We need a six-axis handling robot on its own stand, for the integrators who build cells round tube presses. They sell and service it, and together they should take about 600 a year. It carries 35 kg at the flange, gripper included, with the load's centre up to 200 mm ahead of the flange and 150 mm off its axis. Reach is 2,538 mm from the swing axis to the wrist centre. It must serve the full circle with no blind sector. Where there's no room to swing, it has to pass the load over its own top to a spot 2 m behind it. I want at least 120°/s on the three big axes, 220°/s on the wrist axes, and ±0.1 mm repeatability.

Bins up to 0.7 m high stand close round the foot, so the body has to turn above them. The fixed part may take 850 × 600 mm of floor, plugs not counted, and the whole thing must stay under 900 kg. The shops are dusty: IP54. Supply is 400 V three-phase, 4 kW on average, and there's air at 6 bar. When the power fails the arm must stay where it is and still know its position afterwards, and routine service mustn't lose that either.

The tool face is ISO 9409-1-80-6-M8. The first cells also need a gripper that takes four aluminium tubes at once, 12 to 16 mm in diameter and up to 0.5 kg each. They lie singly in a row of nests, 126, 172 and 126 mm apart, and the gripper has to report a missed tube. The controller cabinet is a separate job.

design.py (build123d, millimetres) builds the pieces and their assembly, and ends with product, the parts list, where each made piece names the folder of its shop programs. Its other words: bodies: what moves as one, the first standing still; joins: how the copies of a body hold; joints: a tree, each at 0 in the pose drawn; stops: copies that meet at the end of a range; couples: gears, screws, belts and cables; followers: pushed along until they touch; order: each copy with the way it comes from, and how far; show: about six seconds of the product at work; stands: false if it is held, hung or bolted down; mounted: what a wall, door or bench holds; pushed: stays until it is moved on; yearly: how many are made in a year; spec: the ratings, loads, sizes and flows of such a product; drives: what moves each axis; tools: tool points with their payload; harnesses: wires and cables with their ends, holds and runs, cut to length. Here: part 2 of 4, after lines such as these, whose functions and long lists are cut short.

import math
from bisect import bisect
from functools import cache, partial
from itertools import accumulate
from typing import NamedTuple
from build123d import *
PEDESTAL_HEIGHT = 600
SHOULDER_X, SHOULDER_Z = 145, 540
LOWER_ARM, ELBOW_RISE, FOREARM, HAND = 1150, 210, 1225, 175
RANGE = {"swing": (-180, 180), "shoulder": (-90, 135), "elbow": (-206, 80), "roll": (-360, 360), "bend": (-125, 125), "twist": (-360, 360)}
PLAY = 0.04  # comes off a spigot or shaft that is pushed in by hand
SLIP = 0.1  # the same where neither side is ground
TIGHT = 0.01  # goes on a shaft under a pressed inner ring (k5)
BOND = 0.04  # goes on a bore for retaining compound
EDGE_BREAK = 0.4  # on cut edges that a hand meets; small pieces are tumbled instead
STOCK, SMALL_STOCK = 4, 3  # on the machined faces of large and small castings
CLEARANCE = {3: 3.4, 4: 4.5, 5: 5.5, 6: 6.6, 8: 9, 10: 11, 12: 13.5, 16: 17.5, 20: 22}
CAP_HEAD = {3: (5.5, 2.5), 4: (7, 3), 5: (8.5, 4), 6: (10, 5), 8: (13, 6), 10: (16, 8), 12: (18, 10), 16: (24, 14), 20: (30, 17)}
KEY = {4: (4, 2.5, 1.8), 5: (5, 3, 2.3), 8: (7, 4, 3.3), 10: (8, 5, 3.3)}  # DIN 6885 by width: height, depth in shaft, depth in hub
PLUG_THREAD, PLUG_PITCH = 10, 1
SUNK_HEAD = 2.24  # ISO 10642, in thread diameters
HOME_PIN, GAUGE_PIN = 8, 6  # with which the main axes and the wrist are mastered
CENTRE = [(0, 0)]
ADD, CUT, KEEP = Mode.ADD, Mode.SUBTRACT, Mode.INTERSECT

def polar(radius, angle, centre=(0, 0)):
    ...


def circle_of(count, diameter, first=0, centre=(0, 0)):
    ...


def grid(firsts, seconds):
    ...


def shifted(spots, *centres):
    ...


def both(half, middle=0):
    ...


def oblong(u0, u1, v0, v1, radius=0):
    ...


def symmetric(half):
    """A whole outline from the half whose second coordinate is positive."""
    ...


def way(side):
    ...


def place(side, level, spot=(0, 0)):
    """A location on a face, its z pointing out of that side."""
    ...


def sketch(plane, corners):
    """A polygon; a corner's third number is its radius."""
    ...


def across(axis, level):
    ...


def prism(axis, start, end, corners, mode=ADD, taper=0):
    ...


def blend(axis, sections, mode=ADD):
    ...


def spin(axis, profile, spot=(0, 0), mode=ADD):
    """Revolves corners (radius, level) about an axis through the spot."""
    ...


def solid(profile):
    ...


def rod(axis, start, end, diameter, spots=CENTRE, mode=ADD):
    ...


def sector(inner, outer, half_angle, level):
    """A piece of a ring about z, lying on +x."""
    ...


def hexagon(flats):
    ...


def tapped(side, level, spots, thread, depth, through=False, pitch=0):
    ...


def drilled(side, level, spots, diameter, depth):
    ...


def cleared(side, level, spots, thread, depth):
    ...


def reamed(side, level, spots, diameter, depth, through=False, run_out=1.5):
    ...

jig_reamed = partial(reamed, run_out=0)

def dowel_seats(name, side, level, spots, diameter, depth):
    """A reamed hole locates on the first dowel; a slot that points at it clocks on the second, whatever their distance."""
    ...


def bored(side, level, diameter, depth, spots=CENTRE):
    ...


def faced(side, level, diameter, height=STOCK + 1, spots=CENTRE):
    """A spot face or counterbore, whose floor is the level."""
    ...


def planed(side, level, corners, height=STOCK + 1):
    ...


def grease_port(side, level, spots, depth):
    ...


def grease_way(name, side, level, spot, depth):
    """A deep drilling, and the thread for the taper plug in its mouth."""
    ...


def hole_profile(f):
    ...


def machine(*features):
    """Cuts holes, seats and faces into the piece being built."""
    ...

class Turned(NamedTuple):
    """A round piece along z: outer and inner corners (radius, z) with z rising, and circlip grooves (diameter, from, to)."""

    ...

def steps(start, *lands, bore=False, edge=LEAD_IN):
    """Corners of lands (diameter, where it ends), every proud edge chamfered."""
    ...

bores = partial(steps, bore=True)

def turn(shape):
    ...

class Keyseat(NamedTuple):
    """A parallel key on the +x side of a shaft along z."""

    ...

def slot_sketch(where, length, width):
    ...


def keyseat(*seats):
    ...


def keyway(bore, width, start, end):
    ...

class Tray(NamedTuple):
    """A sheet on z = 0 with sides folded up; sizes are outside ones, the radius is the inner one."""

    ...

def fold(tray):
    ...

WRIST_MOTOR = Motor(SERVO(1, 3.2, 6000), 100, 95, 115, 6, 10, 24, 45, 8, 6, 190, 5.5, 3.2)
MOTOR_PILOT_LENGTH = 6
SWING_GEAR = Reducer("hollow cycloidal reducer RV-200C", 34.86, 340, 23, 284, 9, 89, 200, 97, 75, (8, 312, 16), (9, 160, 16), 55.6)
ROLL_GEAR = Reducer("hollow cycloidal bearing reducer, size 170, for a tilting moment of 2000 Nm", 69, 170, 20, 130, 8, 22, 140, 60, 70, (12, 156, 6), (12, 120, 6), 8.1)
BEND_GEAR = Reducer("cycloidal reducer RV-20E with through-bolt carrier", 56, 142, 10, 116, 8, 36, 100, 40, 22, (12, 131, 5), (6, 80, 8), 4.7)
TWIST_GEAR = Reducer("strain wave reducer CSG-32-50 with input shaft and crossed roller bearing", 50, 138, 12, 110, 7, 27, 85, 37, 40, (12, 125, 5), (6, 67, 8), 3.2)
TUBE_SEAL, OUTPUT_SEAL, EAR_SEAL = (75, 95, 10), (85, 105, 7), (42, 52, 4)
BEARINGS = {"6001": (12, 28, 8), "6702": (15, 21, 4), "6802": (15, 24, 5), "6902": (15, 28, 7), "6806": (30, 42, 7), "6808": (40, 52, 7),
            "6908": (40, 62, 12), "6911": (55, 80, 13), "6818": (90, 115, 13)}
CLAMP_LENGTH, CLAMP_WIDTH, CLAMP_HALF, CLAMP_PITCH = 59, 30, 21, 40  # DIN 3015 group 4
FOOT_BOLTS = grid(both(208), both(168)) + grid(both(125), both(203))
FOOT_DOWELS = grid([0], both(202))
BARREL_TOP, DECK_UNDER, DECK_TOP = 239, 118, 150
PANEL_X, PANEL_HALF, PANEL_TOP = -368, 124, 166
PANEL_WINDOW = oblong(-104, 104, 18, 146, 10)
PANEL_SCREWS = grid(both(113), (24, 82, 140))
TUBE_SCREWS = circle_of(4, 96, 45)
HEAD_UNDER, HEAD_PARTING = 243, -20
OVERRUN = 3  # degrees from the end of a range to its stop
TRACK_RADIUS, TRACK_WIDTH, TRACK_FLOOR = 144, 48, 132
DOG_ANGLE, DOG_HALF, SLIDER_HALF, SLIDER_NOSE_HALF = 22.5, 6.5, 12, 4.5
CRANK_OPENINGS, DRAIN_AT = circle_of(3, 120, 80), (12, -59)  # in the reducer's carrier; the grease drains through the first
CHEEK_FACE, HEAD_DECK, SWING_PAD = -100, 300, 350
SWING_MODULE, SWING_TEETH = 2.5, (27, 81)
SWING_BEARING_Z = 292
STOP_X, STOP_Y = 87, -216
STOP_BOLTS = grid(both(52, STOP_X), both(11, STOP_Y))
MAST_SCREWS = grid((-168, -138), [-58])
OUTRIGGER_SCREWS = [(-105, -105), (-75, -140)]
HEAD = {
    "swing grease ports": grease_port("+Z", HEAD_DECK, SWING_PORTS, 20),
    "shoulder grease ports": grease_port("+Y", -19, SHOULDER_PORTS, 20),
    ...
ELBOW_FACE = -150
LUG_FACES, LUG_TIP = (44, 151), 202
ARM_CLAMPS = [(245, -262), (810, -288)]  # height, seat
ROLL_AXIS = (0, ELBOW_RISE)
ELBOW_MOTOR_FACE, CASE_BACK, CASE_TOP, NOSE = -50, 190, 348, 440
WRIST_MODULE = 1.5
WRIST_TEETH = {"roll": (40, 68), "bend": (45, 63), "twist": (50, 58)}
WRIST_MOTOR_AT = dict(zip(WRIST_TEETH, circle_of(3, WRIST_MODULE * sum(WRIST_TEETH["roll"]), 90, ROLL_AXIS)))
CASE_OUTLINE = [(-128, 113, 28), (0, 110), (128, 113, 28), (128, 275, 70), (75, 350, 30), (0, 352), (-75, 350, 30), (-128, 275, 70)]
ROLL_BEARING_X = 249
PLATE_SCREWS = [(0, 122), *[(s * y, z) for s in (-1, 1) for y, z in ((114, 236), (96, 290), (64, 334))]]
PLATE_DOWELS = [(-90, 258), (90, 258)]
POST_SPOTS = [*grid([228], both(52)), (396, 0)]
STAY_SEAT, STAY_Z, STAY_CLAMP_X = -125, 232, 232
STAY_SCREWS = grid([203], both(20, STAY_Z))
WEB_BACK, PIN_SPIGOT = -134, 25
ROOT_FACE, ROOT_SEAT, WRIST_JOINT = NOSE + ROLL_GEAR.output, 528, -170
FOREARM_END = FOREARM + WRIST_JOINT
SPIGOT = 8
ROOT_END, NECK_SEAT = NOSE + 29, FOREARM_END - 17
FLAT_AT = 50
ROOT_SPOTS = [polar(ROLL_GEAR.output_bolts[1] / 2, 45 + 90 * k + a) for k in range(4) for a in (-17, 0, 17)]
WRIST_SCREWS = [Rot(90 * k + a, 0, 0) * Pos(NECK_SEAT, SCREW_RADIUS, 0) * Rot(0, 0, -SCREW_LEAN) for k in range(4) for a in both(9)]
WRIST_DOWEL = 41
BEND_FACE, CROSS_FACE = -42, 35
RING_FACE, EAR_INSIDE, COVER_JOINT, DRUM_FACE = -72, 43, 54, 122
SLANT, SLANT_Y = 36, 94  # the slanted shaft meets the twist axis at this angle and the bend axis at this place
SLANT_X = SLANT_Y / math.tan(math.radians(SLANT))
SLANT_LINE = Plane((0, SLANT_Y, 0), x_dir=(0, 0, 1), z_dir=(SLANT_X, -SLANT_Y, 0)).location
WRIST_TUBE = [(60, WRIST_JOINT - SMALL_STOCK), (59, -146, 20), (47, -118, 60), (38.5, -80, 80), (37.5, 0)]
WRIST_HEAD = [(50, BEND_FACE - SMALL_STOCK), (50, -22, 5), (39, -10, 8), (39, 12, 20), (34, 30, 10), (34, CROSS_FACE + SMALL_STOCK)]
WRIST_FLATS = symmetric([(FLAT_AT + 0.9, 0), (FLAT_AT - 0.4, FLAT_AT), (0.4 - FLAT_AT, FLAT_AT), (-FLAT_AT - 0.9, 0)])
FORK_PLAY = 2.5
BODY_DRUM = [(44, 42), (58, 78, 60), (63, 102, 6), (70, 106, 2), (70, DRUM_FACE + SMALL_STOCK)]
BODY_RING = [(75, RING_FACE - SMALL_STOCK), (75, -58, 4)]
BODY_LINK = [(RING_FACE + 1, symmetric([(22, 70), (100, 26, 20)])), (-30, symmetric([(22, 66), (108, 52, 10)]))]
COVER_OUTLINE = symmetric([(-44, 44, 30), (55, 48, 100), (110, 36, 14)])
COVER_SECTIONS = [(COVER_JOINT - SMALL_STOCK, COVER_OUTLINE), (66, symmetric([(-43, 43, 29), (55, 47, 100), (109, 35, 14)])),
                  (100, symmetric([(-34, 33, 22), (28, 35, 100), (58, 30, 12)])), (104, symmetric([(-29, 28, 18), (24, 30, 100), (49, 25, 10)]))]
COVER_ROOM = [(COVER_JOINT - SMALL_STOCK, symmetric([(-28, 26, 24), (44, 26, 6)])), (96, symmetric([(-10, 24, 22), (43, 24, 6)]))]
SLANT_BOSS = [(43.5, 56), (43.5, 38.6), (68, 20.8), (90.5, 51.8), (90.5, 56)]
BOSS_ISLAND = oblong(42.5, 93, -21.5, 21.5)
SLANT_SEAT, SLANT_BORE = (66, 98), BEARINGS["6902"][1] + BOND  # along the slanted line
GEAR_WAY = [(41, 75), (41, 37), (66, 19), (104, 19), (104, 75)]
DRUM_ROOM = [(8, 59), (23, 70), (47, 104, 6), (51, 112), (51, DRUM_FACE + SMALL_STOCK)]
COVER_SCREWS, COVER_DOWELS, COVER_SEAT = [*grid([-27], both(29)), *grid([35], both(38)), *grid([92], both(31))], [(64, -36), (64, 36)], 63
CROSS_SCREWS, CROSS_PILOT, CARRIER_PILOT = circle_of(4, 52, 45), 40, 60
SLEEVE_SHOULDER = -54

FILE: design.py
WRIST_HOUSING = {
    "joint": faced("-X", WRIST_JOINT, 124),
    "sleeve bore": bored("-X", WRIST_JOINT, BEARINGS["6908"][1], SLEEVE_SHOULDER - WRIST_JOINT),
    "gear way": faced("-X", SLEEVE_SHOULDER + 3, 58, 3),
    "joint bolts": tapped("-X", FOREARM_END - NECK_SEAT - 1, CENTRE, 6, 20).askew(*(Pos(-FOREARM, 0, 0) * Rot(45, 0, 0) * at for at in WRIST_SCREWS)),
    "joint dowel": reamed("-X", WRIST_JOINT, [polar(WRIST_DOWEL, 90)], 6, 9),
    "gauge pin": jig_reamed("-Y", -FLAT_AT - 1, [(-155, 0)], GAUGE_PIN, 9),
    "grease ports": grease_port("+Z", 39, CENTRE, 14).askew(Location(), Rot(180, 0, 0)),
    "carrier face": faced("-Y", BEND_FACE, 104),
    "carrier seat": bored("-Y", BEND_FACE, CARRIER_PILOT, 26),
    "carrier bolts": tapped("-Y", BEND_FACE, [spot for spot in BEND_GEAR.output_spots() if spot[0] > -1], 8, 18),
    "rear carrier bolts": tapped("-Y", BEND_FACE, [spot for spot in BEND_GEAR.output_spots() if spot[0] < -1], 8, 23, True),
    "cross face": faced("+Y", CROSS_FACE, 72),
    "cross seat": bored("+Y", CROSS_FACE, CROSS_PILOT, 20),
    "cross screws": tapped("+Y", CROSS_FACE, CROSS_SCREWS, 4, 9.5),
}
BODY = {
    "ring face": faced("-Y", RING_FACE, 154),
    "ring bore": bored("-Y", RING_FACE, BEND_GEAR.pilot_d, 16),
    "ring screws": tapped("-Y", RING_FACE, BEND_GEAR.case_spots(), 5, 16),
    "cover joint": planed("+Y", COVER_JOINT, oblong(-60, 111, -62, 62), 18),
    "ear bore": bored("+Y", COVER_JOINT, BEARINGS["6808"][1] + BOND, COVER_JOINT - EAR_INSIDE + 1),
    "cover screws": tapped("+Y", COVER_JOINT, COVER_SCREWS, 5, 9),
    "cover dowels": reamed("+Y", COVER_JOINT, COVER_DOWELS, 6, 8),
    "drum face": faced("+X", DRUM_FACE, 144),
    "twist reducer seat": bored("+X", DRUM_FACE, TWIST_GEAR.pilot_d, TWIST_GEAR.pilot + 1),
    "drum screws": tapped("+X", DRUM_FACE, TWIST_GEAR.case_spots(), 5, 13),
    "gauge pin": jig_reamed("-Y", -70, [(112, 0)], GAUGE_PIN, 9),
    **{name: hole.askew(Rot(-35, 0, 0)) for name, hole in grease_way("grease", "-Z", -65, (92, 0), 32).items()},
}
COVER_NOTCHES = [planed("+Y", COVER_SEAT, oblong(x - 5.5 - 20 * (x < 0), x + 5.5 + 20 * (x > 50), z - math.copysign(5.5, z), math.copysign(58, z), 5), 42)
                 for x, z in COVER_SCREWS]
GEAR_COVER = {
    "screws": cleared("-Y", COVER_JOINT, COVER_SCREWS, 5, COVER_SEAT - COVER_JOINT),
    **dowel_seats("dowel", "-Y", COVER_JOINT, COVER_DOWELS, 6, 9),
}
KEY_PORT = [faced("-Z", -17, 22, 20), grease_port("-Z", -17, CENTRE, 20)]  # on the slanted line: lets the key reach the shaft's end screw


@cache
def wrist_housing_skin():
    with BuildPart() as skin:
        spin("X", solid(WRIST_TUBE))
        prism("X", WRIST_TUBE[0][1], 0, WRIST_FLATS, KEEP)
        spin("Y", solid(WRIST_HEAD))
    return skin.part


@cache
def wrist_housing_room():
    with BuildPart() as room:
        spin("X", solid([(28, WRIST_JOINT - SMALL_STOCK), (28, SLEEVE_SHOULDER + 1), (31, SLEEVE_SHOULDER + 4), (31, -21), (27, -14)]))
        spin("Y", solid([(27, BEND_FACE - SMALL_STOCK), (26, 21, 3), (17, 21), (17, CROSS_FACE + SMALL_STOCK)]))
    return room.part


def make_wrist_housing():
    with BuildPart() as housing:
        add(wrist_housing_skin())
        add(wrist_housing_room(), mode=CUT)
        machine(*WRIST_HOUSING.values())
    return housing.part


@cache
def fork_gap():
    """The room that the wrist housing sweeps between the body's ears."""
    limit = RANGE["bend"][1]
    with BuildPart() as gap:
        tube = revolve(sketch(Plane.YX, solid([(r + FORK_PLAY, *rest) for r, *rest in WRIST_TUBE])), Axis.X, mode=Mode.PRIVATE)
        with Locations(Rot(0, limit, 0), Rot(0, -limit, 0)):
            add(tube)
        prism("Y", -58, EAR_INSIDE, symmetric([(6, 0), polar(130, 180 - limit, (6, 0)), (-90, 106)]))
        spin("Y", solid([(55, RING_FACE - SMALL_STOCK), (55, -58.5), (61, -57), (61, -28), (53, -20), (42, -8), (42, 12), (36.5, 31), (36.5, EAR_INSIDE)]))
    return gap.part


@cache
def body_skin():
    with BuildPart() as skin:
        spin("X", solid(BODY_DRUM))
        spin("Y", solid(BODY_RING))
        blend("Y", BODY_LINK)
        prism("Y", 20, COVER_JOINT + SMALL_STOCK, COVER_OUTLINE)
    return skin.part


@cache
def body_room():
    with BuildPart() as room:
        prism("Z", -23, 23, GEAR_WAY)
        fillet(room.edges().filter_by(Plane.XY).filter_by_position(Axis.Y, 20, 36), 14)
        spin("X", solid(DRUM_ROOM))
    return room.part


def make_wrist_body():
    with BuildPart() as body:
        add(body_skin())
        add(fork_gap(), mode=CUT)
        add(body_room(), mode=CUT)
        machine(*BODY.values())
    return body.part


@cache
def cover_skin():
    with BuildPart() as skin:
        blend("Y", COVER_SECTIONS)
        prism("Z", -19, 19, SLANT_BOSS)
        chamfer(skin.edges().filter_by(Plane.XY).filter_by_position(Axis.Y, 25, 32), 9)
        with Locations(SLANT_LINE * Pos(0, 0, -9)):
            Cylinder(10, 20)
    return skin.part


@cache
def cover_room():
    with BuildPart() as room:
        blend("Y", COVER_ROOM)
    return room.part


def make_gear_cover():
    with BuildPart() as joint:
        prism("Y", COVER_JOINT - 5, COVER_JOINT, oblong(-60, 130, -60, 60))
        prism("Y", COVER_JOINT - 5, COVER_JOINT, BOSS_ISLAND, CUT)
    with BuildPart() as seat:
        spin("Z", solid(bores(46, (22, SLANT_SEAT[0]), (SLANT_BORE, SLANT_SEAT[1] + 4), edge=0)))
        for f in KEY_PORT:
            spin("Z", solid([(r, f.level - z) for r, z in hole_profile(f)]))
    with BuildPart() as cover:
        add(cover_skin())
        add(cover_room(), mode=CUT)
        add(joint.part, mode=CUT)
        with Locations(SLANT_LINE):
            add(seat.part, mode=CUT)
        machine(*COVER_NOTCHES, *GEAR_COVER.values())
    return cover.part


# ---------------------------------------------------------------- gears

PRESSURE_ANGLE = 20
SPUR_BACKLASH, BEVEL_BACKLASH = 0.04, 0.02  # in modules, off each gear; the spur gears run on fixed centres, the bevel gears are set with shims


def half_tooth(module, teeth, radius, backlash):
    """Half the angle, in radians, that an involute tooth takes up at this radius."""
    alpha = math.radians(PRESSURE_ANGLE)
    roll = math.acos(min(module * teeth / 2 * math.cos(alpha) / radius, 1))
    return (math.pi / 2 - backlash) / teeth + math.tan(alpha) - alpha - math.tan(roll) + roll


class Spur(NamedTuple):
    """A tooth and the keyway lie on +x."""

    module: float
    teeth: int
    start: float
    end: float
    blank: Turned
    bore: float
    key: int

    @property
    def middle(self):
        return (self.start + self.end) / 2


def spur(module, teeth, start, lands, inside, bore, key):
    """The land of diameter 0 carries the teeth."""
    k = [d for d, _ in lands].index(0)
    blank = Turned(steps(start, *[(d or module * (teeth + 2), end) for d, end in lands]), bores(start, *inside))
    return Spur(module, teeth, lands[k - 1][1] if k else start, lands[k][1], blank, bore, key)


MOTOR_SHOULDER = MOTOR_PILOT_LENGTH + 1
WRIST_MOTOR_FACE, SWING_WHEEL_Z = 168, 260
SWING_PINION = spur(SWING_MODULE, SWING_TEETH[0], MOTOR_SHOULDER, [(TUBE_SEAL[0], 22), (0, 90)], [(35, 80), (46, 90)], 35, 10)
SWING_PINION = SWING_PINION._replace(start=64, blank=SWING_PINION.blank._replace(grooves=[(56, 22, 64)]))  # run-out for the hob
SWING_WHEEL = spur(SWING_MODULE, SWING_TEETH[1], SWING_WHEEL_Z, [(0, 278), (97, SWING_BEARING_Z), (90 + TIGHT, 305)], [(86, 264), (78, 305)], 86, 0)
WHEEL_SCREWS = circle_of(6, 112)
SWING_WHEEL_HOLES = [cleared("+Z", SWING_WHEEL.end, WHEEL_SCREWS, 6, SWING_WHEEL.end - SWING_WHEEL_Z)]
PINIONS = {
    "roll": spur(WRIST_MODULE, WRIST_TEETH["roll"][0], MOTOR_SHOULDER, [(44, 58), (0, 73)], [(24, 46), (34, 73)], 24, 8),
    "bend": spur(WRIST_MODULE, WRIST_TEETH["bend"][0], MOTOR_SHOULDER, [(40, 39), (0, 53)], [(24, 46), (34, 53)], 24, 8),
    "twist": spur(WRIST_MODULE, WRIST_TEETH["twist"][0], MOTOR_SHOULDER, [(40, 24), (0, 38), (40, 46)], [(24, 46)], 24, 8),
}
WHEELS = {  # z is the distance ahead of the elbow axis, as on the three shafts
    "roll": spur(WRIST_MODULE, WRIST_TEETH["roll"][1], 226.5, [(0, 240), (68, ROLL_BEARING_X)], [(55 + PLAY, ROLL_BEARING_X)], 55 + PLAY, 5),
    "bend": spur(WRIST_MODULE, WRIST_TEETH["bend"][1], 208, [(0, 220)], [(30, 220)], 30, 5),
    "twist": spur(WRIST_MODULE, WRIST_TEETH["twist"][1], CASE_BACK, [(19, 192.5), (0, 203.5)], [(12, 203.5)], 12, 4),
}


def tooth_gaps(gear):
    m, z = gear.module, gear.teeth
    radii = [m * (z / 2 + h) for h in (-1.25, -0.1, 1.15)]
    flank = [polar(r, 180 / z - math.degrees(half_tooth(m, z, r, SPUR_BACKLASH))) for r in radii]
    with BuildSketch(Plane.XY.offset(gear.start)) as gaps:
        with BuildLine():
            mirror(ThreePointArc(*flank), Plane.XZ)
            for x, y in flank[::2]:
                Line((x, y), (x, -y))
        gap = make_face(mode=Mode.PRIVATE)
        with PolarLocations(0, z, 180 / z):
            add(gap)
    return gaps.sketch


def make_spur_gear(gear, holes=()):
    with BuildPart() as wheel:
        turn(gear.blank)
        if gear.key:
            keyway(gear.bore, gear.key, gear.blank.inside[0][1], gear.blank.inside[-1][1])
        machine(*holes)
        extrude(tooth_gaps(gear), gear.end - gear.start, mode=CUT)
    return wheel.part


BEVEL_MODULE, GEAR_SEAT, GEAR_KEY, GEAR_HUB = 2, 12, 4, 24
GEAR_SHIM, SLEEVE_SHIM = (GEAR_SEAT, 18, 1), (50, 62, 0.5)  # picked at assembly: one sets each bevel gear's mesh, the other takes up the sleeve's end float


class Bevel(NamedTuple):
    """A straight bevel gear below its cone's apex, which is the origin; a tooth and the keyway lie on +x."""

    teeth: int
    cone: float
    face: float
    mount: float  # from the apex to the back of the hub
    hub: float

    @property
    def shoulder(self):
        return self.mount + GEAR_SHIM[2]

    @property
    def distance(self):
        return BEVEL_MODULE * self.teeth / 2 / math.sin(math.radians(self.cone))

    @property
    def toe_scale(self):
        return 1 - self.face / self.distance

    def at(self, height, share=1.0):
        """Radius and z, so many modules above the pitch cone, at a share of the cone distance."""
        c, s = polar(1, self.cone)
        return share * (self.distance * s + height * BEVEL_MODULE * c), share * (height * BEVEL_MODULE * s - self.distance * c)

    @property
    def middle(self):
        return self.at(0)[1]

    @property
    def toe(self):
        """The level of the front face, which is dished on mitre gears."""
        return round(self.at(-1.25 if self.cone == 45 else 1, self.toe_scale)[1], 1)

    def flank(self, height):
        """The point of the heel on the +y flank of a gap that lies on +x."""
        virtual = self.teeth / math.cos(math.radians(self.cone))
        angle = math.pi / self.teeth - half_tooth(BEVEL_MODULE, virtual, BEVEL_MODULE * (virtual / 2 + height), BEVEL_BACKLASH) * virtual / self.teeth
        r, z = self.at(height)
        return Vector(*polar(r, math.degrees(angle)), z)

    def blank(self, lands=None, inside=None):
        back = self.at(-1.6)
        tip = self.at(1, self.toe_scale if self.cone == 45 else self.toe / self.at(1)[1])
        hub = steps(-self.mount, *(lands or []), (self.hub, back[1]), (2 * back[0], 0))
        dish = [(self.at(-1.25, self.toe_scale)[0] - 0.4, self.toe), (tip[0] - 0.4, tip[1])] if self.cone == 45 else []
        return Turned([*hub[:-4], back, self.at(1), tip], bores(-self.mount, *(inside or [(GEAR_SEAT, self.toe)]), edge=0.3) + dish)


FLANK_HEIGHTS = (-1.25, -0.6, 0.2, 1.2)
MITRE = Bevel(18, 45, 7, 28, GEAR_HUB)
CROSS_BEVEL = Bevel(18, (90 - SLANT) / 2, 9, 41, GEAR_HUB)
SLANT_BEVEL = Bevel(18, SLANT / 2, 9, 61, GEAR_HUB)
BEND_BEVEL = Bevel(27, 45, 8, 37, GEAR_HUB)
SLEEVE_BEVEL = Bevel(27, 45, 8, -WRIST_JOINT, 46)
STUB_COLLAR, REAR_BEARING = -MITRE.shoulder - 2 * BEARINGS["6902"][2], WRIST_JOINT + SPIGOT
CIRCLIPS = {30: (28.6, 36, 1.5), 40: (37.5, 48, 1.75), 55: (52, 64, 2)}  # DIN 471: groove, outside, thickness
SLEEVE = SLEEVE_BEVEL.blank([(40 + TIGHT, SLEEVE_SHOULDER)], [(30 + SLIP, -130), (24, STUB_COLLAR), (28 + BOND, SLEEVE_BEVEL.toe)])
SLEEVE = SLEEVE._replace(grooves=[(CIRCLIPS[40][0], REAR_BEARING - CIRCLIPS[40][2], REAR_BEARING)])
SLEEVE_KEYWAY = (30, 5, WRIST_JOINT, -136)


def bevel_gap(gear):
    with BuildLine() as rim:
        left = [gear.flank(h) for h in FLANK_HEIGHTS]
        right = [Vector(p.X, -p.Y, p.Z) for p in left]
        normal = Vector(gear.at(0)[0], 0, gear.at(0)[1]).normalized()
        left, right = ([p * (gear.distance / p.dot(normal)) for p in side] for side in (left, right))
        Polyline(left[1], left[0], right[0], right[1])
        ThreePointArc(*right[1:])
        Line(right[-1], left[-1])
        ThreePointArc(*left[1:])
    return Solid.make_loft([rim.wire().scale(k, about=(0, 0, 0)) for k in (gear.toe_scale - 0.08, 1.05)], True)


def make_bevel_gear(gear, blank=None, key=None):
    gap = bevel_gap(gear)
    with BuildPart() as wheel:
        turn(blank or gear.blank())
        keyway(*(key or (GEAR_SEAT, GEAR_KEY, -gear.mount, 0)))
        with PolarLocations(0, gear.teeth, 180 / gear.teeth):
            add(gap, mode=CUT)
    return wheel.part


# ---------------------------------------------------------------- shafts


class Shaft(NamedTuple):
    shape: Turned
    keyseats: list = []
    holes: list = []


def end_threads(*ends):
    return [tapped(side, level, CENTRE, 4, 10) for side, level in ends]


def groove(shaft, start):
    return CIRCLIPS[shaft][0], start, start + CIRCLIPS[shaft][2]


def end_key(end, inward):
    """A bevel gear's key, in a keyseat that is open to the shaft's end."""
    return Keyseat(GEAR_SEAT, GEAR_KEY, end + 6 * inward, 12, square=True)


END_GAP = 0.3  # a shaft ends inside its gear, so that the end screw clamps
SEAT = GEAR_SEAT - PLAY / 2
SLANT_LENGTH = math.hypot(SLANT_X, SLANT_Y)
ECCENTRIC_BACK, ECCENTRIC_SCREWS = NOSE - 15, circle_of(6, 70)
TUBE_END, TWIST_SHOULDER = FOREARM - 140, FOREARM - 129
TWIST_START = CASE_BACK - BEARINGS["6001"][2] + END_GAP
# The bend shaft's rear bearing locates it: the outer ring between a shoulder and a snap ring, the inner between a circlip and the wheel's spacer
BEND_BEARING, SNAP_RING = 225.5, (38.6, 43.2, 1.5)
BEND_SHOULDER = BEND_BEARING + BEARINGS["6806"][2]
STEADY_AT, STEADY_SEAT = (480, 780), BEARINGS["6702"][0] - BOND  # two bearings in the bend shaft put the twist shaft's whirling at five times its top speed
BEND_BORE, STEADY_SQUEEZE = 22, 0.2  # each sits in a rubber ring, which takes up the drawn bore's scatter
ROLL_SHAFT = Shaft(
    Turned(steps(222, (55 + TIGHT, ROLL_BEARING_X + 13), (60, ECCENTRIC_BACK - 8), (80, ECCENTRIC_BACK), (48 - PLAY, ECCENTRIC_BACK + 3)),
           bores(222, (42, BEND_SHOULDER), (40, BEND_SHOULDER + 4), (38, ECCENTRIC_BACK - 4), (42 + BOND, ECCENTRIC_BACK + 3)), [groove(55, 224.5)],
           [(SNAP_RING[1], BEND_BEARING - SNAP_RING[2], BEND_BEARING)]),
    [Keyseat(55, 5, 238, 18)], [cleared("+Z", ECCENTRIC_BACK, ECCENTRIC_SCREWS, 5, 8)])
BEND_SHAFT = Shaft(Turned(steps(204, (30, TUBE_END)), bores(204, (BEND_BORE, TUBE_END)), [groove(30, z) for z in (206.5, BEND_SHOULDER)]),
                   [Keyseat(30, 5, 214, 10), Keyseat(30, 5, TUBE_END - 11, 18)])
TWIST_SHAFT = Shaft(Turned(steps(TWIST_START, (GEAR_SEAT, WHEELS["twist"].end), (STEADY_SEAT, TWIST_SHOULDER), (GEAR_SEAT - PLAY, TWIST_SHOULDER + 24))),
                    [Keyseat(GEAR_SEAT, GEAR_KEY, 197, 12), Keyseat(GEAR_SEAT, GEAR_KEY, TWIST_SHOULDER + 11, 12)], end_threads(("-Z", TWIST_START)))
SOCKET_END = TWIST_SHOULDER - FOREARM + 1
TWIST_STUB = Shaft(Turned(steps(SOCKET_END, (22, -96), (19, STUB_COLLAR), (15 + TIGHT, -MITRE.shoulder), (SEAT, MITRE.toe - END_GAP))),
                   [end_key(MITRE.toe - END_GAP, -1), Keyseat(GEAR_SEAT, GEAR_KEY, SOCKET_END + 7, 26, 5)],
                   [*end_threads(("+Z", MITRE.toe - END_GAP)), reamed("-Z", SOCKET_END, CENTRE, GEAR_SEAT, 25).sunk(16)])


def geared_shaft(first, second, apexes, journal, *lands):
    """A shaft between two bevel gears, from the first one's apex."""
    start, end = END_GAP - first.toe, apexes + second.toe - END_GAP
    return Shaft(Turned(steps(start, (SEAT, first.shoulder), *lands, (journal, apexes - second.shoulder), (SEAT, end), edge=0.3)),
                 [end_key(start, 1), end_key(end, -1)], end_threads(("-Z", start), ("+Z", end)))


SLANT_BEARINGS = (SLANT_SEAT[0], SLANT_LENGTH - SLANT_BEVEL.shoulder - BEARINGS["6902"][2])
CROSS_SHAFT = geared_shaft(MITRE, CROSS_BEVEL, SLANT_Y, 15)
SLANT_SHAFT = geared_shaft(CROSS_BEVEL, SLANT_BEVEL, SLANT_LENGTH, 15 + TIGHT, (15 + TIGHT, SLANT_BEARINGS[0] + BEARINGS["6902"][2]), (18, SLANT_BEARINGS[1]))


def make_round_piece(piece):
    with BuildPart() as shaft:
        turn(piece.shape)
        keyseat(*piece.keyseats)
        machine(*piece.holes)
    return shaft.part


# ---------------------------------------------------------------- other turned pieces

CROSS_END, CROSS_SEAT, CROSS_RIM = SLANT_Y - CROSS_BEVEL.shoulder, CROSS_FACE + 2, COVER_JOINT - 0.5
EAR_BEARING = CROSS_RIM - BEARINGS["6808"][2]  # a lip seal runs on its shoulder and shuts the twist gears off from the open fork
CROSS_BORE, CROSS_BEARING_WIDTH = BEARINGS["6902"][1:]
CROSS_HOUSING = Shaft(
    Turned(steps(MITRE.shoulder, (CROSS_PILOT - SLIP, CROSS_FACE), (64, EAR_INSIDE - 2), (EAR_SEAL[0], EAR_BEARING), (40 + TIGHT, CROSS_RIM)),
           bores(MITRE.shoulder, (CROSS_BORE, MITRE.shoulder + CROSS_BEARING_WIDTH), (25, CROSS_END - CROSS_BEARING_WIDTH), (CROSS_BORE, CROSS_RIM), edge=0.3)),
    holes=[faced("+Z", CROSS_SEAT, 8, 4, CROSS_SCREWS), cleared("+Z", CROSS_SEAT, CROSS_SCREWS, 4, 2)])
CABLE_TUBE = Shaft(
    Turned(steps(DECK_UNDER - 5, (110, DECK_UNDER), (SWING_GEAR.bore - SLIP, 325), edge=1), bores(DECK_UNDER - 5, (60, 325), edge=3)),
    holes=[cleared("-Z", DECK_UNDER - 5, TUBE_SCREWS, 5, 5)])
SPACER_END = SLEEVE_SHOULDER - BEARINGS["6908"][2] - SLEEVE_SHIM[2]
BEARING_SPACER = Shaft(Turned(steps(REAR_BEARING + 12, (61.8, SPACER_END)), bores(REAR_BEARING + 12, (56, SPACER_END))))
WHEEL_SPACER = Shaft(Turned(steps(WHEELS["bend"].end, (34, BEND_BEARING), edge=0.3), bores(WHEELS["bend"].end, (30 + SLIP, BEND_BEARING), edge=0.3)))
BEND_FLANGE, BEND_COVER_SEAT, TAIL_BEARING = BEND_GEAR.flange - RING_FACE, 94, 92
BEND_COVER = Shaft(
    Turned([*steps(0.5 - RING_FACE, (150, BEND_COVER_SEAT), edge=1), (60, BEND_COVER_SEAT), (58, 100), (48, 104), (0, 104)],
           bores(0.5 - RING_FACE, (143, BEND_FLANGE), (BEND_GEAR.pilot_d, BEND_FLANGE + BEND_GEAR.pilot + 1), (98, TAIL_BEARING),
                 (BEARINGS["6001"][1], TAIL_BEARING + BEARINGS["6001"][2] + 0.5))[:-2] + [(r, TAIL_BEARING + BEARINGS["6001"][2] + 0.5) for r in (BEARINGS["6001"][1] / 2, 0)]),
    holes=[cleared("+Z", BEND_COVER_SEAT, BEND_GEAR.case_spots(), 5, BEND_COVER_SEAT - BEND_FLANGE), grease_port("+Z", 104, circle_of(2, 64), 104 - TAIL_BEARING)])
CAP_START, CAP_SEAT, TWIST_OUTPUT = DRUM_FACE + TWIST_GEAR.flange, 148, DRUM_FACE + TWIST_GEAR.output
CAP_END = TWIST_OUTPUT - 0.5
TWIST_CAP = Shaft(
    Turned([(69.5, CAP_START), (70, CAP_START + 0.5), (70, 152), (64, CAP_END)], bores(CAP_START, (TWIST_GEAR.pilot_d, 149.5), (OUTPUT_SEAL[1], 157), (88, CAP_END))),
    holes=[faced("+Z", CAP_SEAT, 10, 11, TWIST_GEAR.case_spots()), cleared("+Z", CAP_SEAT, TWIST_GEAR.case_spots(), 5, CAP_SEAT - CAP_START)])
# Tool flange to ISO 9409-1-80-6-M8
FLANGE_D, FLANGE_BORE, FLANGE_CIRCLE, FLANGE_PIN, PIN_ANGLE = 100, 50, 80, 8, 30
FLANGE_SEAT, OUTPUT_BOLTS = HAND - 9, TWIST_GEAR.output_spots()[1:]  # the pin takes the sixth place
TOOL_FLANGE = Shaft(
    Turned(steps(TWIST_OUTPUT - 3, (TWIST_GEAR.bore - PLAY, TWIST_OUTPUT), (FLANGE_D, HAND))),
    holes=[bored("+Z", HAND, FLANGE_BORE, 6), faced("+Z", FLANGE_SEAT, 14, 9, OUTPUT_BOLTS),
           cleared("+Z", FLANGE_SEAT, OUTPUT_BOLTS, 8, FLANGE_SEAT - TWIST_OUTPUT),
           tapped("+Z", HAND, circle_of(6, FLANGE_CIRCLE), 8, HAND - TWIST_OUTPUT, True),
           reamed("+Z", HAND, circle_of(1, FLANGE_CIRCLE, PIN_ANGLE), FLANGE_PIN, 8)])
STOP_SLEEVE, PIN_BACK = (21, 34, 20), ELBOW_FACE - WEB_BACK + 1
STOP_PIN = Shaft(Turned(steps(PIN_BACK, (PIN_SPIGOT - PLAY / 2, 0), (56, 14), (22, 36))), holes=[tapped("-Z", PIN_BACK, CENTRE, 10, 18)])
ELBOW_PLATE_Z, ELBOW_PLATE_T = 376, 8
POST = Shaft(Turned(steps(CASE_TOP, (32, ELBOW_PLATE_Z)), bores(CASE_TOP, (CLEARANCE[8], ELBOW_PLATE_Z), edge=0)))

# ---------------------------------------------------------------- milled pieces

MOTOR_PLATE_OUTLINE = [(math.copysign(min(abs(y), 124), y), min(z, CASE_TOP), *r) for y, z, *r in CASE_OUTLINE if y]
PLATE_T, PLATE_SEAT = CASE_BACK - WRIST_MOTOR_FACE, WRIST_MOTOR_FACE + 7
MOTOR_PLATE = {
    "motor seats": bored("-X", WRIST_MOTOR_FACE, WRIST_MOTOR.pilot, MOTOR_SHOULDER, list(WRIST_MOTOR_AT.values())),
    "pinion ways": bored("-X", WRIST_MOTOR_FACE + MOTOR_SHOULDER, 81, PLATE_T - MOTOR_SHOULDER + 0.5, list(WRIST_MOTOR_AT.values())),
    "motor screws": tapped("-X", WRIST_MOTOR_FACE, [s for c in WRIST_MOTOR_AT.values() for s in WRIST_MOTOR.bolts(c)], 6, 14),
    "screw seats": faced("-X", PLATE_SEAT, 11, 7, PLATE_SCREWS),
    "screws": cleared("-X", PLATE_SEAT, PLATE_SCREWS, 6, CASE_BACK - PLATE_SEAT),
    "grease ports": grease_port("-X", WRIST_MOTOR_FACE, [(0, 165), (0, 231)], PLATE_T),
    "bearing seat": bored("+X", CASE_BACK, BEARINGS["6001"][1] + BOND, BEARINGS["6001"][2], [ROLL_AXIS]),  # locates the twist shaft both ways
    "screw relief": bored("+X", CASE_BACK - BEARINGS["6001"][2], 23, 7, [ROLL_AXIS]),
    **dowel_seats("dowel", "+X", CASE_BACK, PLATE_DOWELS, 6, 8),
}


def make_motor_plate():
    with BuildPart() as plate:
        prism("X", WRIST_MOTOR_FACE, CASE_BACK, MOTOR_PLATE_OUTLINE)
        machine(*MOTOR_PLATE.values())
    return plate.part


STOP_PAD, PAD_RADIUS, STOP_HALF, STOP_FOOT = (40, 12), 184, 22, HEAD_DECK + 20
# Where each lug's face lies at the end of its overrun: x runs out along it from the shoulder axis, and the lug comes from the side that is named
STOP_FACES = {side: Pos(SHOULDER_X, 0, SHOULDER_Z) * Rot(0, end + math.copysign(OVERRUN, end) - face, 0)
              for side, face, end in zip(("+Z", "-Z"), LUG_FACES, RANGE["shoulder"][::-1])}
STOP_BLOCK = {
    "bolts": cleared("+Z", STOP_FOOT, STOP_BOLTS, 12, STOP_FOOT - HEAD_DECK),
    "dowel": jig_reamed("-Z", HEAD_DECK, HEAD["stop dowel"].spots, 16, 21),
    **{side: tapped(side, -sum(way(side)) * STOP_PAD[1], [(PAD_RADIUS, STOP_Y)], 8, 12).askew(face) for side, face in STOP_FACES.items()},
}


def stop_flank(side):
    """Root and top of the face under a pad."""
    top, below = ((STOP_FACES[side] * Pos(r, 0, STOP_BLOCK[side].level)).position for r in both(STOP_PAD[0] / 2, PAD_RADIUS))
    root = top + (below - top) * ((STOP_FOOT - top.Z) / (below.Z - top.Z))
    return [(root.X, STOP_FOOT, 11), (top.X, top.Z, 2)]


STOP_HEEL, STOP_TOE = both(64, STOP_X)
STOP_OUTLINE = [(STOP_HEEL, HEAD_DECK), (STOP_TOE, HEAD_DECK), (STOP_TOE, STOP_FOOT, 2), *stop_flank("+Z"), *stop_flank("-Z")[::-1], (STOP_HEEL, STOP_FOOT, 2)]


def make_stop_block():
    with BuildPart() as block:
        prism("Y", *both(STOP_HALF, STOP_Y), STOP_OUTLINE)
        machine(*STOP_BLOCK.values())
    return block.part


class Lug(NamedTuple):
    """A curved foot on z = 0 and the nose on it, each (inner radius, outer radius, half angle, top)."""

    foot: tuple
    nose: tuple
    holes: list = []


DOG_RING, DOG_FOOT, SLIDER_RING = (143, 169), 22, both(TRACK_WIDTH / 2 - SLIP, TRACK_RADIUS)
SWING_DOG = Lug((*DOG_RING, 28, DOG_FOOT), (*DOG_RING, DOG_HALF, 66),
                [cleared("+Z", DOG_FOOT, [polar(SWING_GEAR.case_bolts[1] / 2, angle) for angle in both(DOG_ANGLE)], 16, DOG_FOOT)])
SWING_SLIDER = Lug((*SLIDER_RING, SLIDER_HALF, 21.7), (145, SLIDER_RING[1], SLIDER_NOSE_HALF, 48))  # the reducer's case keeps its foot in the track


def make_lug(lug):
    with BuildPart() as piece:
        for *ring, top in (lug.foot, lug.nose):
            extrude(sector(*ring, 0), top, dir=way("Z"))
        machine(*lug.holes)
    return piece.part


# ---------------------------------------------------------------- plate and sheet pieces


class Sheet(NamedTuple):
    """A flat outline on z = 0, or a tray."""

    thickness: float
    outline: list | Tray
    holes: list = []
    windows: list = []


def folded(thickness, length, width, sides, holes=(), radius=0):
    return Sheet(thickness, Tray(thickness, length, width, sides, radius or thickness), list(holes))


def through(thread, spots, thickness):
    return cleared("+Z", thickness, spots, thread, thickness)


def threaded(thread, spots, thickness):
    return tapped("+Z", thickness, spots, thread, thickness, True)


def make_sheet_piece(piece):
    with BuildPart() as sheet:
        if isinstance(piece.outline, Tray):
            fold(piece.outline)
        else:
            prism("Z", 0, piece.thickness, piece.outline)
        for window in piece.windows:
            prism("Z", 0, piece.thickness, window, CUT)
        machine(*piece.holes)
    return sheet.part

def make_large_plate(piece):
    with BuildPart() as plate:
        add(make_sheet_piece(piece))
        under, *_, top = plate.faces().filter_by(Axis.Z).sort_by(Axis.Z)
        chamfer(under.outer_wire().edges() + top.outer_wire().edges(), EDGE_BREAK)
    return plate.part


PEDESTAL_X, PEDESTAL_TOP_T, FLOOR_T = -20, 24, 20
SHELL_HEIGHT = PEDESTAL_HEIGHT - PEDESTAL_TOP_T - FLOOR_T
PEDESTAL_TOP = Sheet(PEDESTAL_TOP_T, oblong(*both(272, PEDESTAL_X), *both(252), 26),
                     [threaded(20, FOOT_BOLTS, PEDESTAL_TOP_T), jig_reamed("+Z", PEDESTAL_TOP_T, FOOT_DOWELS, 12, 15), drilled("+Z", PEDESTAL_TOP_T, CENTRE, 120, PEDESTAL_TOP_T)])
FLOOR_PLATE = Sheet(FLOOR_T, oblong(*both(350, PEDESTAL_X), *both(256), 30),
                    [through(20, grid(both(312, PEDESTAL_X), (-210, -70, 70, 210)), FLOOR_T)], [oblong(*both(190, PEDESTAL_X), *both(170), 40)])
PEDESTAL_SHELL = folded(8, SHELL_HEIGHT, 488, {"+Y": 264, "-Y": 264}, radius=12)

PANEL_T = 5  # x of the connector plate is the robot's y, its y the height
GASKET_T, GASKET_GAP = 2, 1.6  # free and squeezed
POWER_SOCKET, SIGNAL_SOCKET, USER_SOCKET, AIR_INLET = (-80, 82), (-14, 82), (40, 34), (80, 34)  # 66 apart, for hoods 58 wide over their levers
SOCKETS = {POWER_SOCKET: 130, SIGNAL_SOCKET: 83}  # screw pitch of housings 24B and 10B
HATCH_AT, HATCH, HATCH_SCREWS = (61, 99), oblong(-28, 28, -36, 36, 4), grid(both(34), both(42))
BATTERY_AT, BATTERY_EARS = (-11, 0), grid([0], both(30))
ENCODER_BOARD_AT, BOARD_SIZE, BOARD_HOLES, BOARD_T = (54, 110), (94, 56), grid(both(42), both(23)), 1.6
SPACERS = {"Spacer": 10, "Long spacer": 20}
EARTH_SPOT = (-42, 28)
SOCKET_SCREWS = [spot for centre, pitch in SOCKETS.items() for spot in shifted(grid(both(16), both(pitch / 2)), centre)]
CONNECTOR_PLATE = Sheet(
    PANEL_T, oblong(*both(PANEL_HALF - 2), 4, PANEL_TOP - 4, 6),
    [through(5, PANEL_SCREWS, PANEL_T), threaded(4, SOCKET_SCREWS + shifted(HATCH_SCREWS, HATCH_AT), PANEL_T), threaded(6, [EARTH_SPOT], PANEL_T),
     threaded(3, shifted(BOARD_HOLES, ENCODER_BOARD_AT), PANEL_T), tapped("+Z", PANEL_T, [USER_SOCKET, AIR_INLET], 20, PANEL_T, True, 1)],
    [*(oblong(*both(17.5, u), *both(pitch / 2 - 8.5, v), 2) for (u, v), pitch in SOCKETS.items()), [(u + HATCH_AT[0], v + HATCH_AT[1], r) for u, v, r in HATCH]])
BATTERY_COVER = Sheet(3, oblong(*both(40), *both(48), 4), [through(4, HATCH_SCREWS, 3), threaded(3, shifted(BATTERY_EARS, BATTERY_AT), 3)])
PANEL_GASKET = Sheet(GASKET_T, CONNECTOR_PLATE.outline, [through(5, PANEL_SCREWS, GASKET_T)], [PANEL_WINDOW])
HATCH_GASKET = Sheet(GASKET_T, BATTERY_COVER.outline, [through(4, HATCH_SCREWS, GASKET_T)], [HATCH])

MAST_AT, MAST_CLAMP_Z, MAST_FACE, STAY_T = (-153, -52), 580, 25, 6
CLAMP_SPOTS = grid(both(CLAMP_PITCH / 2), [0])
HARNESS_MAST = folded(STAY_T, 64, 2 * (MAST_FACE + STAY_T), {"+Y": MAST_CLAMP_Z - HEAD_DECK + 18},
                      [through(8, shifted(MAST_SCREWS, (-MAST_AT[0], -MAST_AT[1])), STAY_T),
                       tapped("+Y", MAST_FACE + STAY_T, shifted(CLAMP_SPOTS, (0, MAST_CLAMP_Z - HEAD_DECK)), 6, STAY_T, True)])
OUTRIGGER_CLAMP = (-130, ARM_CLAMPS[0][1] - CLAMP_HALF)
OUTRIGGER = Sheet(8, [(-150, -318, 8), (-110, -318, 8), (-110, -220, 60), (-56, -150, 14), (-56, -125, 14), (-95, -86, 14), (-122, -86, 14), (-150, -170, 60)],
                  [through(8, OUTRIGGER_SCREWS, 8), threaded(6, grid(OUTRIGGER_CLAMP[:1], both(CLAMP_PITCH / 2, OUTRIGGER_CLAMP[1])), 8)])
HARNESS_GUARD = folded(2, 68, 140, {"+X": 40, "-X": 40}, [through(6, shifted(CLAMP_SPOTS, (0, 50)), 2)])
ELBOW_CLAMP_Y = ARM_CLAMPS[1][1] - CLAMP_HALF
ELBOW_BRACKET = folded(STAY_T, 50, 42, {"-Y": ELBOW_FACE - ELBOW_CLAMP_Y + 32},
                       [through(8, grid(both(14), [3]), STAY_T), tapped("-Y", -21, grid([0], both(CLAMP_PITCH / 2, ELBOW_FACE - ELBOW_CLAMP_Y)), 6, STAY_T, True)])
STAY_BACK, STAY_FRONT, STAY_CLAMP_Y = -120, 252, -55
STAY_X = (STAY_BACK + STAY_FRONT) / 2
HARNESS_STAY = folded(STAY_T, STAY_FRONT - STAY_BACK, 64, {"-X": 95},
                      [through(8, shifted(STAY_SCREWS, (-STAY_X, -STAY_Z)), STAY_T), through(6, grid([STAY_CLAMP_X - STAY_X], both(CLAMP_PITCH / 2)), STAY_T),
                       tapped("-X", STAY_BACK - STAY_X, grid(both(CLAMP_PITCH / 2), [STAY_CLAMP_Y - STAY_SEAT + STAY_T]), 6, STAY_T, True)], radius=10)

BOX_AT, BOX_SIZE, BOX_T, TOOL_BOARD_AT = (170, 32), (300, 230, 120), 4, (-20, 0)
BOX_SCREWS, BOX_LUG = grid(both(100), both(BOX_SIZE[1] / 2 + 11)), 5
BOX_GLANDS = {"user": ("-X", (60, 45)), "valves": ("+X", (76, 45)), "sensors": ("+X", (-76, 85))}
VALVES_AT, VALVE_SCREWS, PLATE_TIE = (405, 15), grid([0], both(62)), (300, 192)
CONDUIT_AT, CONDUIT_AIM = (446, -90), 22
CONDUIT_CLAMP = (71, 30, 29, 52, 38)  # DIN 3015 group 5: length, width, half height, screw pitch, bore
RISER_SCREWS = cleared("-Z", 0, circle_of(2, CONDUIT_CLAMP[3], 90 + CONDUIT_AIM, CONDUIT_AT), 6, ELBOW_PLATE_T)
ELBOW_PLATE = Sheet(
    ELBOW_PLATE_T, [(-20, -130, 8), (475, -130, 8), (475, 140, 8), (340, 140, 8), (340, 212, 8), (-20, 212, 8)],
    [through(8, POST_SPOTS, ELBOW_PLATE_T).sunk(8 * SUNK_HEAD), RISER_SCREWS,
     threaded(5, shifted(BOX_SCREWS, BOX_AT) + shifted(VALVE_SCREWS, VALVES_AT) + [PLATE_TIE], ELBOW_PLATE_T)])
RISER_HEIGHT = 55
RISER_HOLES = [tapped(side, level, grid([0], both(CONDUIT_CLAMP[3] / 2)), 6, 19) for side, level in (("-Z", 0), ("+Z", RISER_HEIGHT))]


def make_clamp_riser():
    with BuildPart() as riser:
        prism("Z", 0, RISER_HEIGHT, oblong(*both(CONDUIT_CLAMP[1] / 2), *both(CONDUIT_CLAMP[0] / 2)))
        machine(*RISER_HOLES)
    return riser.part


# ---------------------------------------------------------------- gripper (x from the tool flange, y from the row of stations)

ADAPTER_T, BRACKET_T, BEAM_END = 16, 20, 640
STATIONS, FLANGE_AXIS = [378 + offset for offset in (-212, -86, 86, 212)], (-20, -4)
BEAM_Y, BEAM_CORES = -36, (-75, -105)
GRIPPER_CLOCK = 60  # puts the conduit's slack in the middle of the wrist's travel
FLANGE_BOLTS, FLANGE_DOWEL = circle_of(6, FLANGE_CIRCLE, GRIPPER_CLOCK), circle_of(1, FLANGE_CIRCLE, GRIPPER_CLOCK + PIN_ANGLE)
BRACKET_BOLTS, BRACKET_DOWELS, BEAM_DOWELS = [(18, 0), (-18, 0), (-8, -16)], [(0, 0), (-6, -46)], grid(both(9), [0])
ADAPTER = Shaft(Turned(steps(-5, (FLANGE_BORE - SLIP, 0), (126, 10), (108, ADAPTER_T), edge=1)),
                holes=[faced("+Z", 7, 14, 9, FLANGE_BOLTS), cleared("+Z", 7, FLANGE_BOLTS, 8, 7), reamed("+Z", ADAPTER_T, FLANGE_DOWEL, FLANGE_PIN, ADAPTER_T, True),
                       tapped("+Z", ADAPTER_T, BRACKET_BOLTS, 8, ADAPTER_T + 5, True), reamed("+Z", ADAPTER_T, BRACKET_DOWELS, 6, 8)])
BEAM_START = ADAPTER_T + BRACKET_T
TOOL_CLAMP_X = 74
BEAM_BRACKET_OUTLINE = [(28, 8, 8), (-53, 8, 14), (-53, -122, 4), (-19, -122, 4), (-19, -16, 12), (28, -16, 8)]
BEAM_BRACKET = {
    "bolt seats": faced("+X", BEAM_START - 8, 14, 8, shifted(BRACKET_BOLTS, FLANGE_AXIS)),
    "bolts": cleared("+X", BEAM_START - 8, shifted(BRACKET_BOLTS, FLANGE_AXIS), 8, BRACKET_T - 8),
    "beam bolts": cleared("+X", BEAM_START, grid([BEAM_Y], BEAM_CORES), 8, BRACKET_T),
    **dowel_seats("adapter dowel", "-X", ADAPTER_T, shifted(BRACKET_DOWELS, FLANGE_AXIS), 6, 9),
    **dowel_seats("beam dowel", "+X", BEAM_START, shifted(BEAM_DOWELS, (BEAM_Y, sum(BEAM_CORES) / 2)), 5, 10),
}


def make_beam_bracket():
    with BuildPart() as bracket:
        prism("X", ADAPTER_T, BEAM_START, BEAM_BRACKET_OUTLINE)
        machine(*BEAM_BRACKET.values())
    return bracket.part


BEAM_SLOT = [(-4.1, 0), (-4.1, 2.2), (-8.2, 2.2), (-8.2, 5), (-4.4, 9), (4.4, 9), (8.2, 5), (8.2, 2.2), (4.1, 2.2), (4.1, 0)]  # 30 x 60 profile, slot 8
BEAM_HALF = [(15, -30), *[(15 - deep, v + u) for v in (-15, 15) for u, deep in BEAM_SLOT], (15, 30), *[(-u, 30 - deep) for u, deep in BEAM_SLOT]]
BEAM_SECTION, BEAM_PORTS = BEAM_HALF + [(-u, -v) for u, v in BEAM_HALF], tapped("-X", BEAM_START, grid([0], both(15)), 8, 22)
BEAM_PINS = jig_reamed("-X", BEAM_START, BEAM_DOWELS, 5, 11)


def make_beam():
    with BuildPart() as beam:
        prism("X", BEAM_START, BEAM_END, BEAM_SECTION)
        rod("X", BEAM_START, BEAM_END, BEAM_PORTS.d - BEAM_PORTS.pitch, BEAM_PORTS.spots, CUT)
        machine(BEAM_PORTS, BEAM_PINS)
    return beam.part


JAW_FACE, FINGER_HALF, FINGER_BACK = -101, 15, 25
JAW_STROKE, JAW_OPENING = 3, 6  # each way from where it stands: the mouth opens to 18, the vees hold tubes of 12 to 16
FINGER_OUTLINE = [(JAW_STROKE, JAW_FACE), (JAW_STROKE, -127), (9.5, -135, 6), (JAW_STROKE, -143), (JAW_STROKE, -148, 1), (16, -148, 4), (FINGER_BACK, -132, 10),
                  (FINGER_BACK, JAW_FACE)]
FINGER_SCREWS, FINGER_SEAT = grid([17], both(7)), -115
FINGER = [faced("-Z", FINGER_SEAT, 8, 34, FINGER_SCREWS), cleared("-Z", FINGER_SEAT, FINGER_SCREWS, 4, JAW_FACE - FINGER_SEAT),
          jig_reamed("+X", FINGER_BACK, [(0, -108)], 5, 9.4)]  # for the pin that the sensor sees unless the jaws have shut on nothing


def make_finger():
    with BuildPart() as finger:
        prism("Y", -FINGER_HALF, FINGER_HALF, FINGER_OUTLINE)
        machine(*FINGER)
    return finger.part


GRIPPER_HALF = (32, 21)
SENSOR_PLATE_SCREWS, SENSOR_SCREWS = grid(both(13), [-88]), grid(both(8), [-66])
SENSOR_PLATE = Sheet(5, [(-15, -56, 3), (-15, -78), (-21, -82), (-21, -138, 8), (21, -138, 8), (21, -82), (15, -78), (15, -56, 3)],
                     [through(4, SENSOR_PLATE_SCREWS, 5), threaded(3, SENSOR_SCREWS, 5)], [oblong(-4, 4, -128, -96, 3)])


# ---------------------------------------------------------------- bought parts


def make_cap_screw(thread, length, washer=(0, 0)):
    """ISO 4762; a captive washer lies between the origin and the head."""
    (head, key), (washer_d, lift) = CAP_HEAD[thread], washer
    collar = [(washer_d / 2, 0), (washer_d / 2, lift)] if lift else []
    with BuildPart() as screw:
        spin("Z", solid([(thread / 2 - 0.4, -length), (thread / 2, 0.4 - length), (thread / 2, 0), *collar, (head / 2, lift),
                         (head / 2, lift + 0.9 * thread), (head / 2 - thread / 10, lift + thread)]))
        prism("Z", lift + thread, lift + 0.45 * thread, hexagon(key), CUT)
    return screw.part


def make_sunk_screw(thread, length):
    head = SUNK_HEAD * thread
    with BuildPart() as screw:
        spin("Z", solid([(0.4 * thread, -length), (thread / 2, thread / 10 - length), (thread / 2, (thread - head) / 2), (head / 2, 0)]))
        prism("Z", 0, -0.44 * thread, hexagon(CAP_HEAD[thread][1] - 1), CUT)
    return screw.part


def make_ring(bore, outside, width):
    with BuildPart() as ring:
        spin("Z", oblong(bore / 2, outside / 2, 0, width))
    return ring.part


def make_dowel(diameter, length):
    with BuildPart() as pin:
        turn(Turned(steps(0, (diameter, length))))
    return pin.part


def make_key(width, length, square):
    with BuildPart() as key:
        extrude(sketch(Plane.XY, oblong(*both(length / 2), *both(width / 2))) if square else slot_sketch(Location(), length, width), KEY[width][0])
    return key.part


def make_circlip(bore, outside, thickness):
    with BuildPart() as clip:
        spin("Z", oblong(bore / 2, outside / 2, 0, thickness))
        prism("Z", 0, thickness, oblong(-outside, 0, -2, 2), CUT)
    return clip.part


def make_bearing_ring(size, inner):
    bore, outside, width = BEARINGS[size]
    split, rim = (bore / 2 + (outside - bore) * share for share in (0.16, 0.36))
    with BuildPart() as ring:
        if inner:
            spin("Z", oblong(bore / 2, split, 0, width))
            spin("Z", oblong(split - 0.8, rim, *both(width / 5 + 0.04, width / 2)), mode=CUT)
        else:
            spin("Z", oblong(rim, outside / 2, 0, width))
            spin("Z", oblong(split + 0.04, rim, 0.3, width - 0.3))
            spin("Z", oblong(split - 0.76, rim, *both(width / 5, width / 2)))
    return ring.part


def make_lip_seal(bore, outside, width, wall=2):
    r, rim, lip = bore / 2, outside / 2, 1.5 * wall
    with BuildPart() as seal:
        spin("Z", [(r + wall / 2, 0), (rim, 0), (rim, width), (rim - wall, width), (rim - wall, wall), (r + lip, wall), (r + lip, width - wall / 2),
                   (r, width - wall), (r, width - lip)])
    return seal.part


O_RING_CORD, O_RING_GROOVE = 2, (1.6, 2.8)


def make_o_ring(pilot):
    with BuildPart() as ring:
        Torus(pilot / 2 - O_RING_GROOVE[0] + O_RING_CORD / 2, O_RING_CORD / 2)
    return ring.part


def o_ring_groove(pilot, level):
    spin("Z", oblong(pilot / 2 - O_RING_GROOVE[0], pilot / 2 + 1, *both(O_RING_GROOVE[1] / 2, level)), mode=CUT)


def make_grease_plug():
    with BuildPart() as plug:
        turn(Turned(steps(-8, (PLUG_THREAD, 0), (14, 3))))
        prism("Z", 3, -2, hexagon(5), CUT)
    return plug.part


def make_taper_plug():
    with BuildPart() as plug:
        turn(Turned(steps(-8, (PLUG_THREAD, 0))))
        prism("Z", 0, -4, hexagon(5), CUT)
    return plug.part


def make_buffer():
    with BuildPart() as buffer:
        spin("Z", solid([(4, -10), (4, 0), (STOP_PAD[0] / 2, 0), (STOP_PAD[0] / 2, STOP_PAD[1], 3)]))
    return buffer.part


def octagon(square, corner):
    half = square / 2
    return symmetric([(half, half - corner, 3), (half - corner, half, 3), (corner - half, half, 3), (-half, half - corner, 3)])


def motor_sockets(motor):
    """The mouths of the power and the encoder socket; on the small motors they face the rear."""
    if motor.square < 150:
        return place("-Z", -96, (motor.square / 2 + 17, 0)), place("-Z", -motor.length - 6, (14, 0))
    return place("+X", motor.square / 2 + 14, (0, motor.encoder_at + 30)), place("+X", 0.3 * motor.square + 12, (0, motor.encoder_at - 18))


def socket(mouth, diameter, length):
    with Locations(mouth):
        Cylinder(diameter / 2, length, align=(Align.CENTER, Align.CENTER, Align.MAX))


def make_motor_stator(motor):
    s, back = motor.square, motor.brake_at
    with BuildPart() as stator:
        prism("Z", -motor.flange, back, octagon(s - 6, 0.29 * s))
        rib = extrude(sketch(across("Z", back + 8), oblong(s / 2 - 5, s / 2, -s / 60, s / 60, 1)), -back - motor.flange - 8, mode=Mode.PRIVATE)
        with Locations(*[Rot(0, 0, 90 * k) * Pos(0, j * s / 11, 0) for k in range(4) for j in (-1.5, -0.5, 0.5, 1.5)]):
            add(rib)
        prism("Z", 0, -motor.flange, octagon(s, 0.08 * s))
        turn(Turned(steps(-1, (motor.pilot - PLAY, MOTOR_PILOT_LENGTH))))
        if s < 150:
            prism("Z", -52, -84, oblong(s / 2 - 6, s / 2 + 31, -14.5, 14.5, 4))
            socket(motor_sockets(motor)[0], 24, 14)
        o_ring_groove(motor.pilot, 2.6)
        spin("Z", solid([(0.25 * s + 0.5, back), (0.25 * s + 0.5, -20), (motor.shaft / 2 + 5.04, -20), (motor.shaft / 2 + 5.04, MOTOR_SHOULDER)]), mode=CUT)
        machine(cleared("+Z", 0, motor.bolts(), motor.thread, motor.flange))
    return stator.part


def make_motor_rotor(motor):
    with BuildPart() as rotor:
        turn(Turned(steps(motor.encoder_at - 12, (20, motor.brake_at + 0.1), (motor.square / 2, -20.1), (motor.shaft + 10, MOTOR_SHOULDER),
                          (motor.shaft - PLAY / 2, motor.shaft_length))))
        keyseat(motor.keyseat)
        machine(shaft_end(motor))
    return rotor.part


def shaft_end(motor):
    return tapped("+Z", motor.shaft_length, CENTRE, motor.end_thread, 2.5 * motor.end_thread)


def make_motor_brake(motor):
    s = motor.square
    with BuildPart() as brake:
        prism("Z", motor.brake_at, motor.encoder_at, octagon(s - 2, 0.3 * s))
        chamfer(brake.edges().group_by(Axis.Z)[0], 2)
        if s > 150:
            prism("X", s / 2 - 4, s / 2 + 3, oblong(-20, 20, *both(20, motor.encoder_at + 30), 4))
            socket(motor_sockets(motor)[0], 26, 12)
        rod("Z", motor.brake_at, motor.encoder_at, 20.08, mode=CUT)
        rod("Z", motor.encoder_at, motor.encoder_at + 5, s / 16, circle_of(4, 0.82 * s, 45), CUT)
    return brake.part


def make_motor_encoder(motor):
    r = 0.3 * motor.square if motor.square > 150 else 36
    with BuildPart() as encoder:
        spin("Z", solid([(r - 2, -motor.length, 6), (r, motor.encoder_at - 5), (r + 4, motor.encoder_at - 5), (r + 4, motor.encoder_at)]))
        socket(motor_sockets(motor)[1], 16, 18)
        rod("Z", motor.encoder_at, motor.encoder_at - 13, 21, mode=CUT)
    return encoder.part


def journal(gear, play=0.0):
    r, middle = min(gear.output_d, gear.pilot_d - 20) / 2 + play, (gear.case_end - gear.pilot) / 2
    return [(r, -gear.pilot), (r, middle - 6 - play), (r + 4, middle - 6 - play), (r + 4, middle + 6 + play), (r, middle + 6 + play), (r, gear.case_end + 1)]


def make_reducer_case(gear):
    front = [(gear.pilot_d - PLAY, gear.case_end)]
    with BuildPart() as case:
        turn(Turned(steps(-gear.pilot, (gear.pilot_d - PLAY, 0), (gear.flange_d, gear.flange), *front)))
        spin("Z", solid(journal(gear, 0.04)), mode=CUT)
        o_ring_groove(gear.pilot_d, -3.5)
        machine(cleared("+Z", gear.flange, gear.case_spots(), gear.case_bolts[2], gear.flange))
    return case.part


BEND_CARRIER = 34  # its length under the bolt heads


def output_holes(gear):
    thread = gear.output_bolts[2]
    if gear is BEND_GEAR:
        return cleared("+Z", gear.output, gear.output_spots(), thread, BEND_CARRIER)
    return tapped("+Z", gear.output, ROOT_SPOTS if gear is ROLL_GEAR else gear.output_spots(), thread, 2 * thread + 3)


def make_reducer_output(gear):
    with BuildPart() as output:
        face = steps(gear.case_end + 1, (gear.output_d - PLAY, gear.output), *[(CARRIER_PILOT - PLAY, gear.output + 4)] * (gear is BEND_GEAR))
        spin("Z", solid(journal(gear) + face[1 if gear.output_d <= gear.pilot_d - 20 else 0:]))
        rod("Z", -gear.pilot, gear.output + 4, gear.bore + (gear is SWING_GEAR), mode=CUT)
        if gear is SWING_GEAR:
            rod("Z", -gear.pilot, 40.1, 96.08, mode=CUT)
            rod("Z", -gear.pilot, gear.output, 16, CRANK_OPENINGS, CUT)
        if gear is BEND_GEAR:
            rod("Z", gear.output + 4 - BEARINGS["6802"][2], gear.output + 4, BEARINGS["6802"][1] + BOND, mode=CUT)
            rod("Z", -gear.pilot, gear.output - BEND_CARRIER, gear.pilot_d, mode=CUT)
        if gear is TWIST_GEAR:
            rod("Z", *both(3.05, 11 + SLANT_X - DRUM_FACE), gear.bore + 8.1, mode=CUT)
        machine(output_holes(gear))
    return output.part


SLEEVE_FACE = HEAD_UNDER - SWING_WHEEL_Z
SLEEVE_HOLES = tapped("-Z", SLEEVE_FACE, WHEEL_SCREWS, 6, 7.9, True)
ECCENTRIC_HOLES = tapped("-Z", ECCENTRIC_BACK - NOSE, ECCENTRIC_SCREWS, 5, 6.9, True)
INPUT_SCREW_SEAT = 109
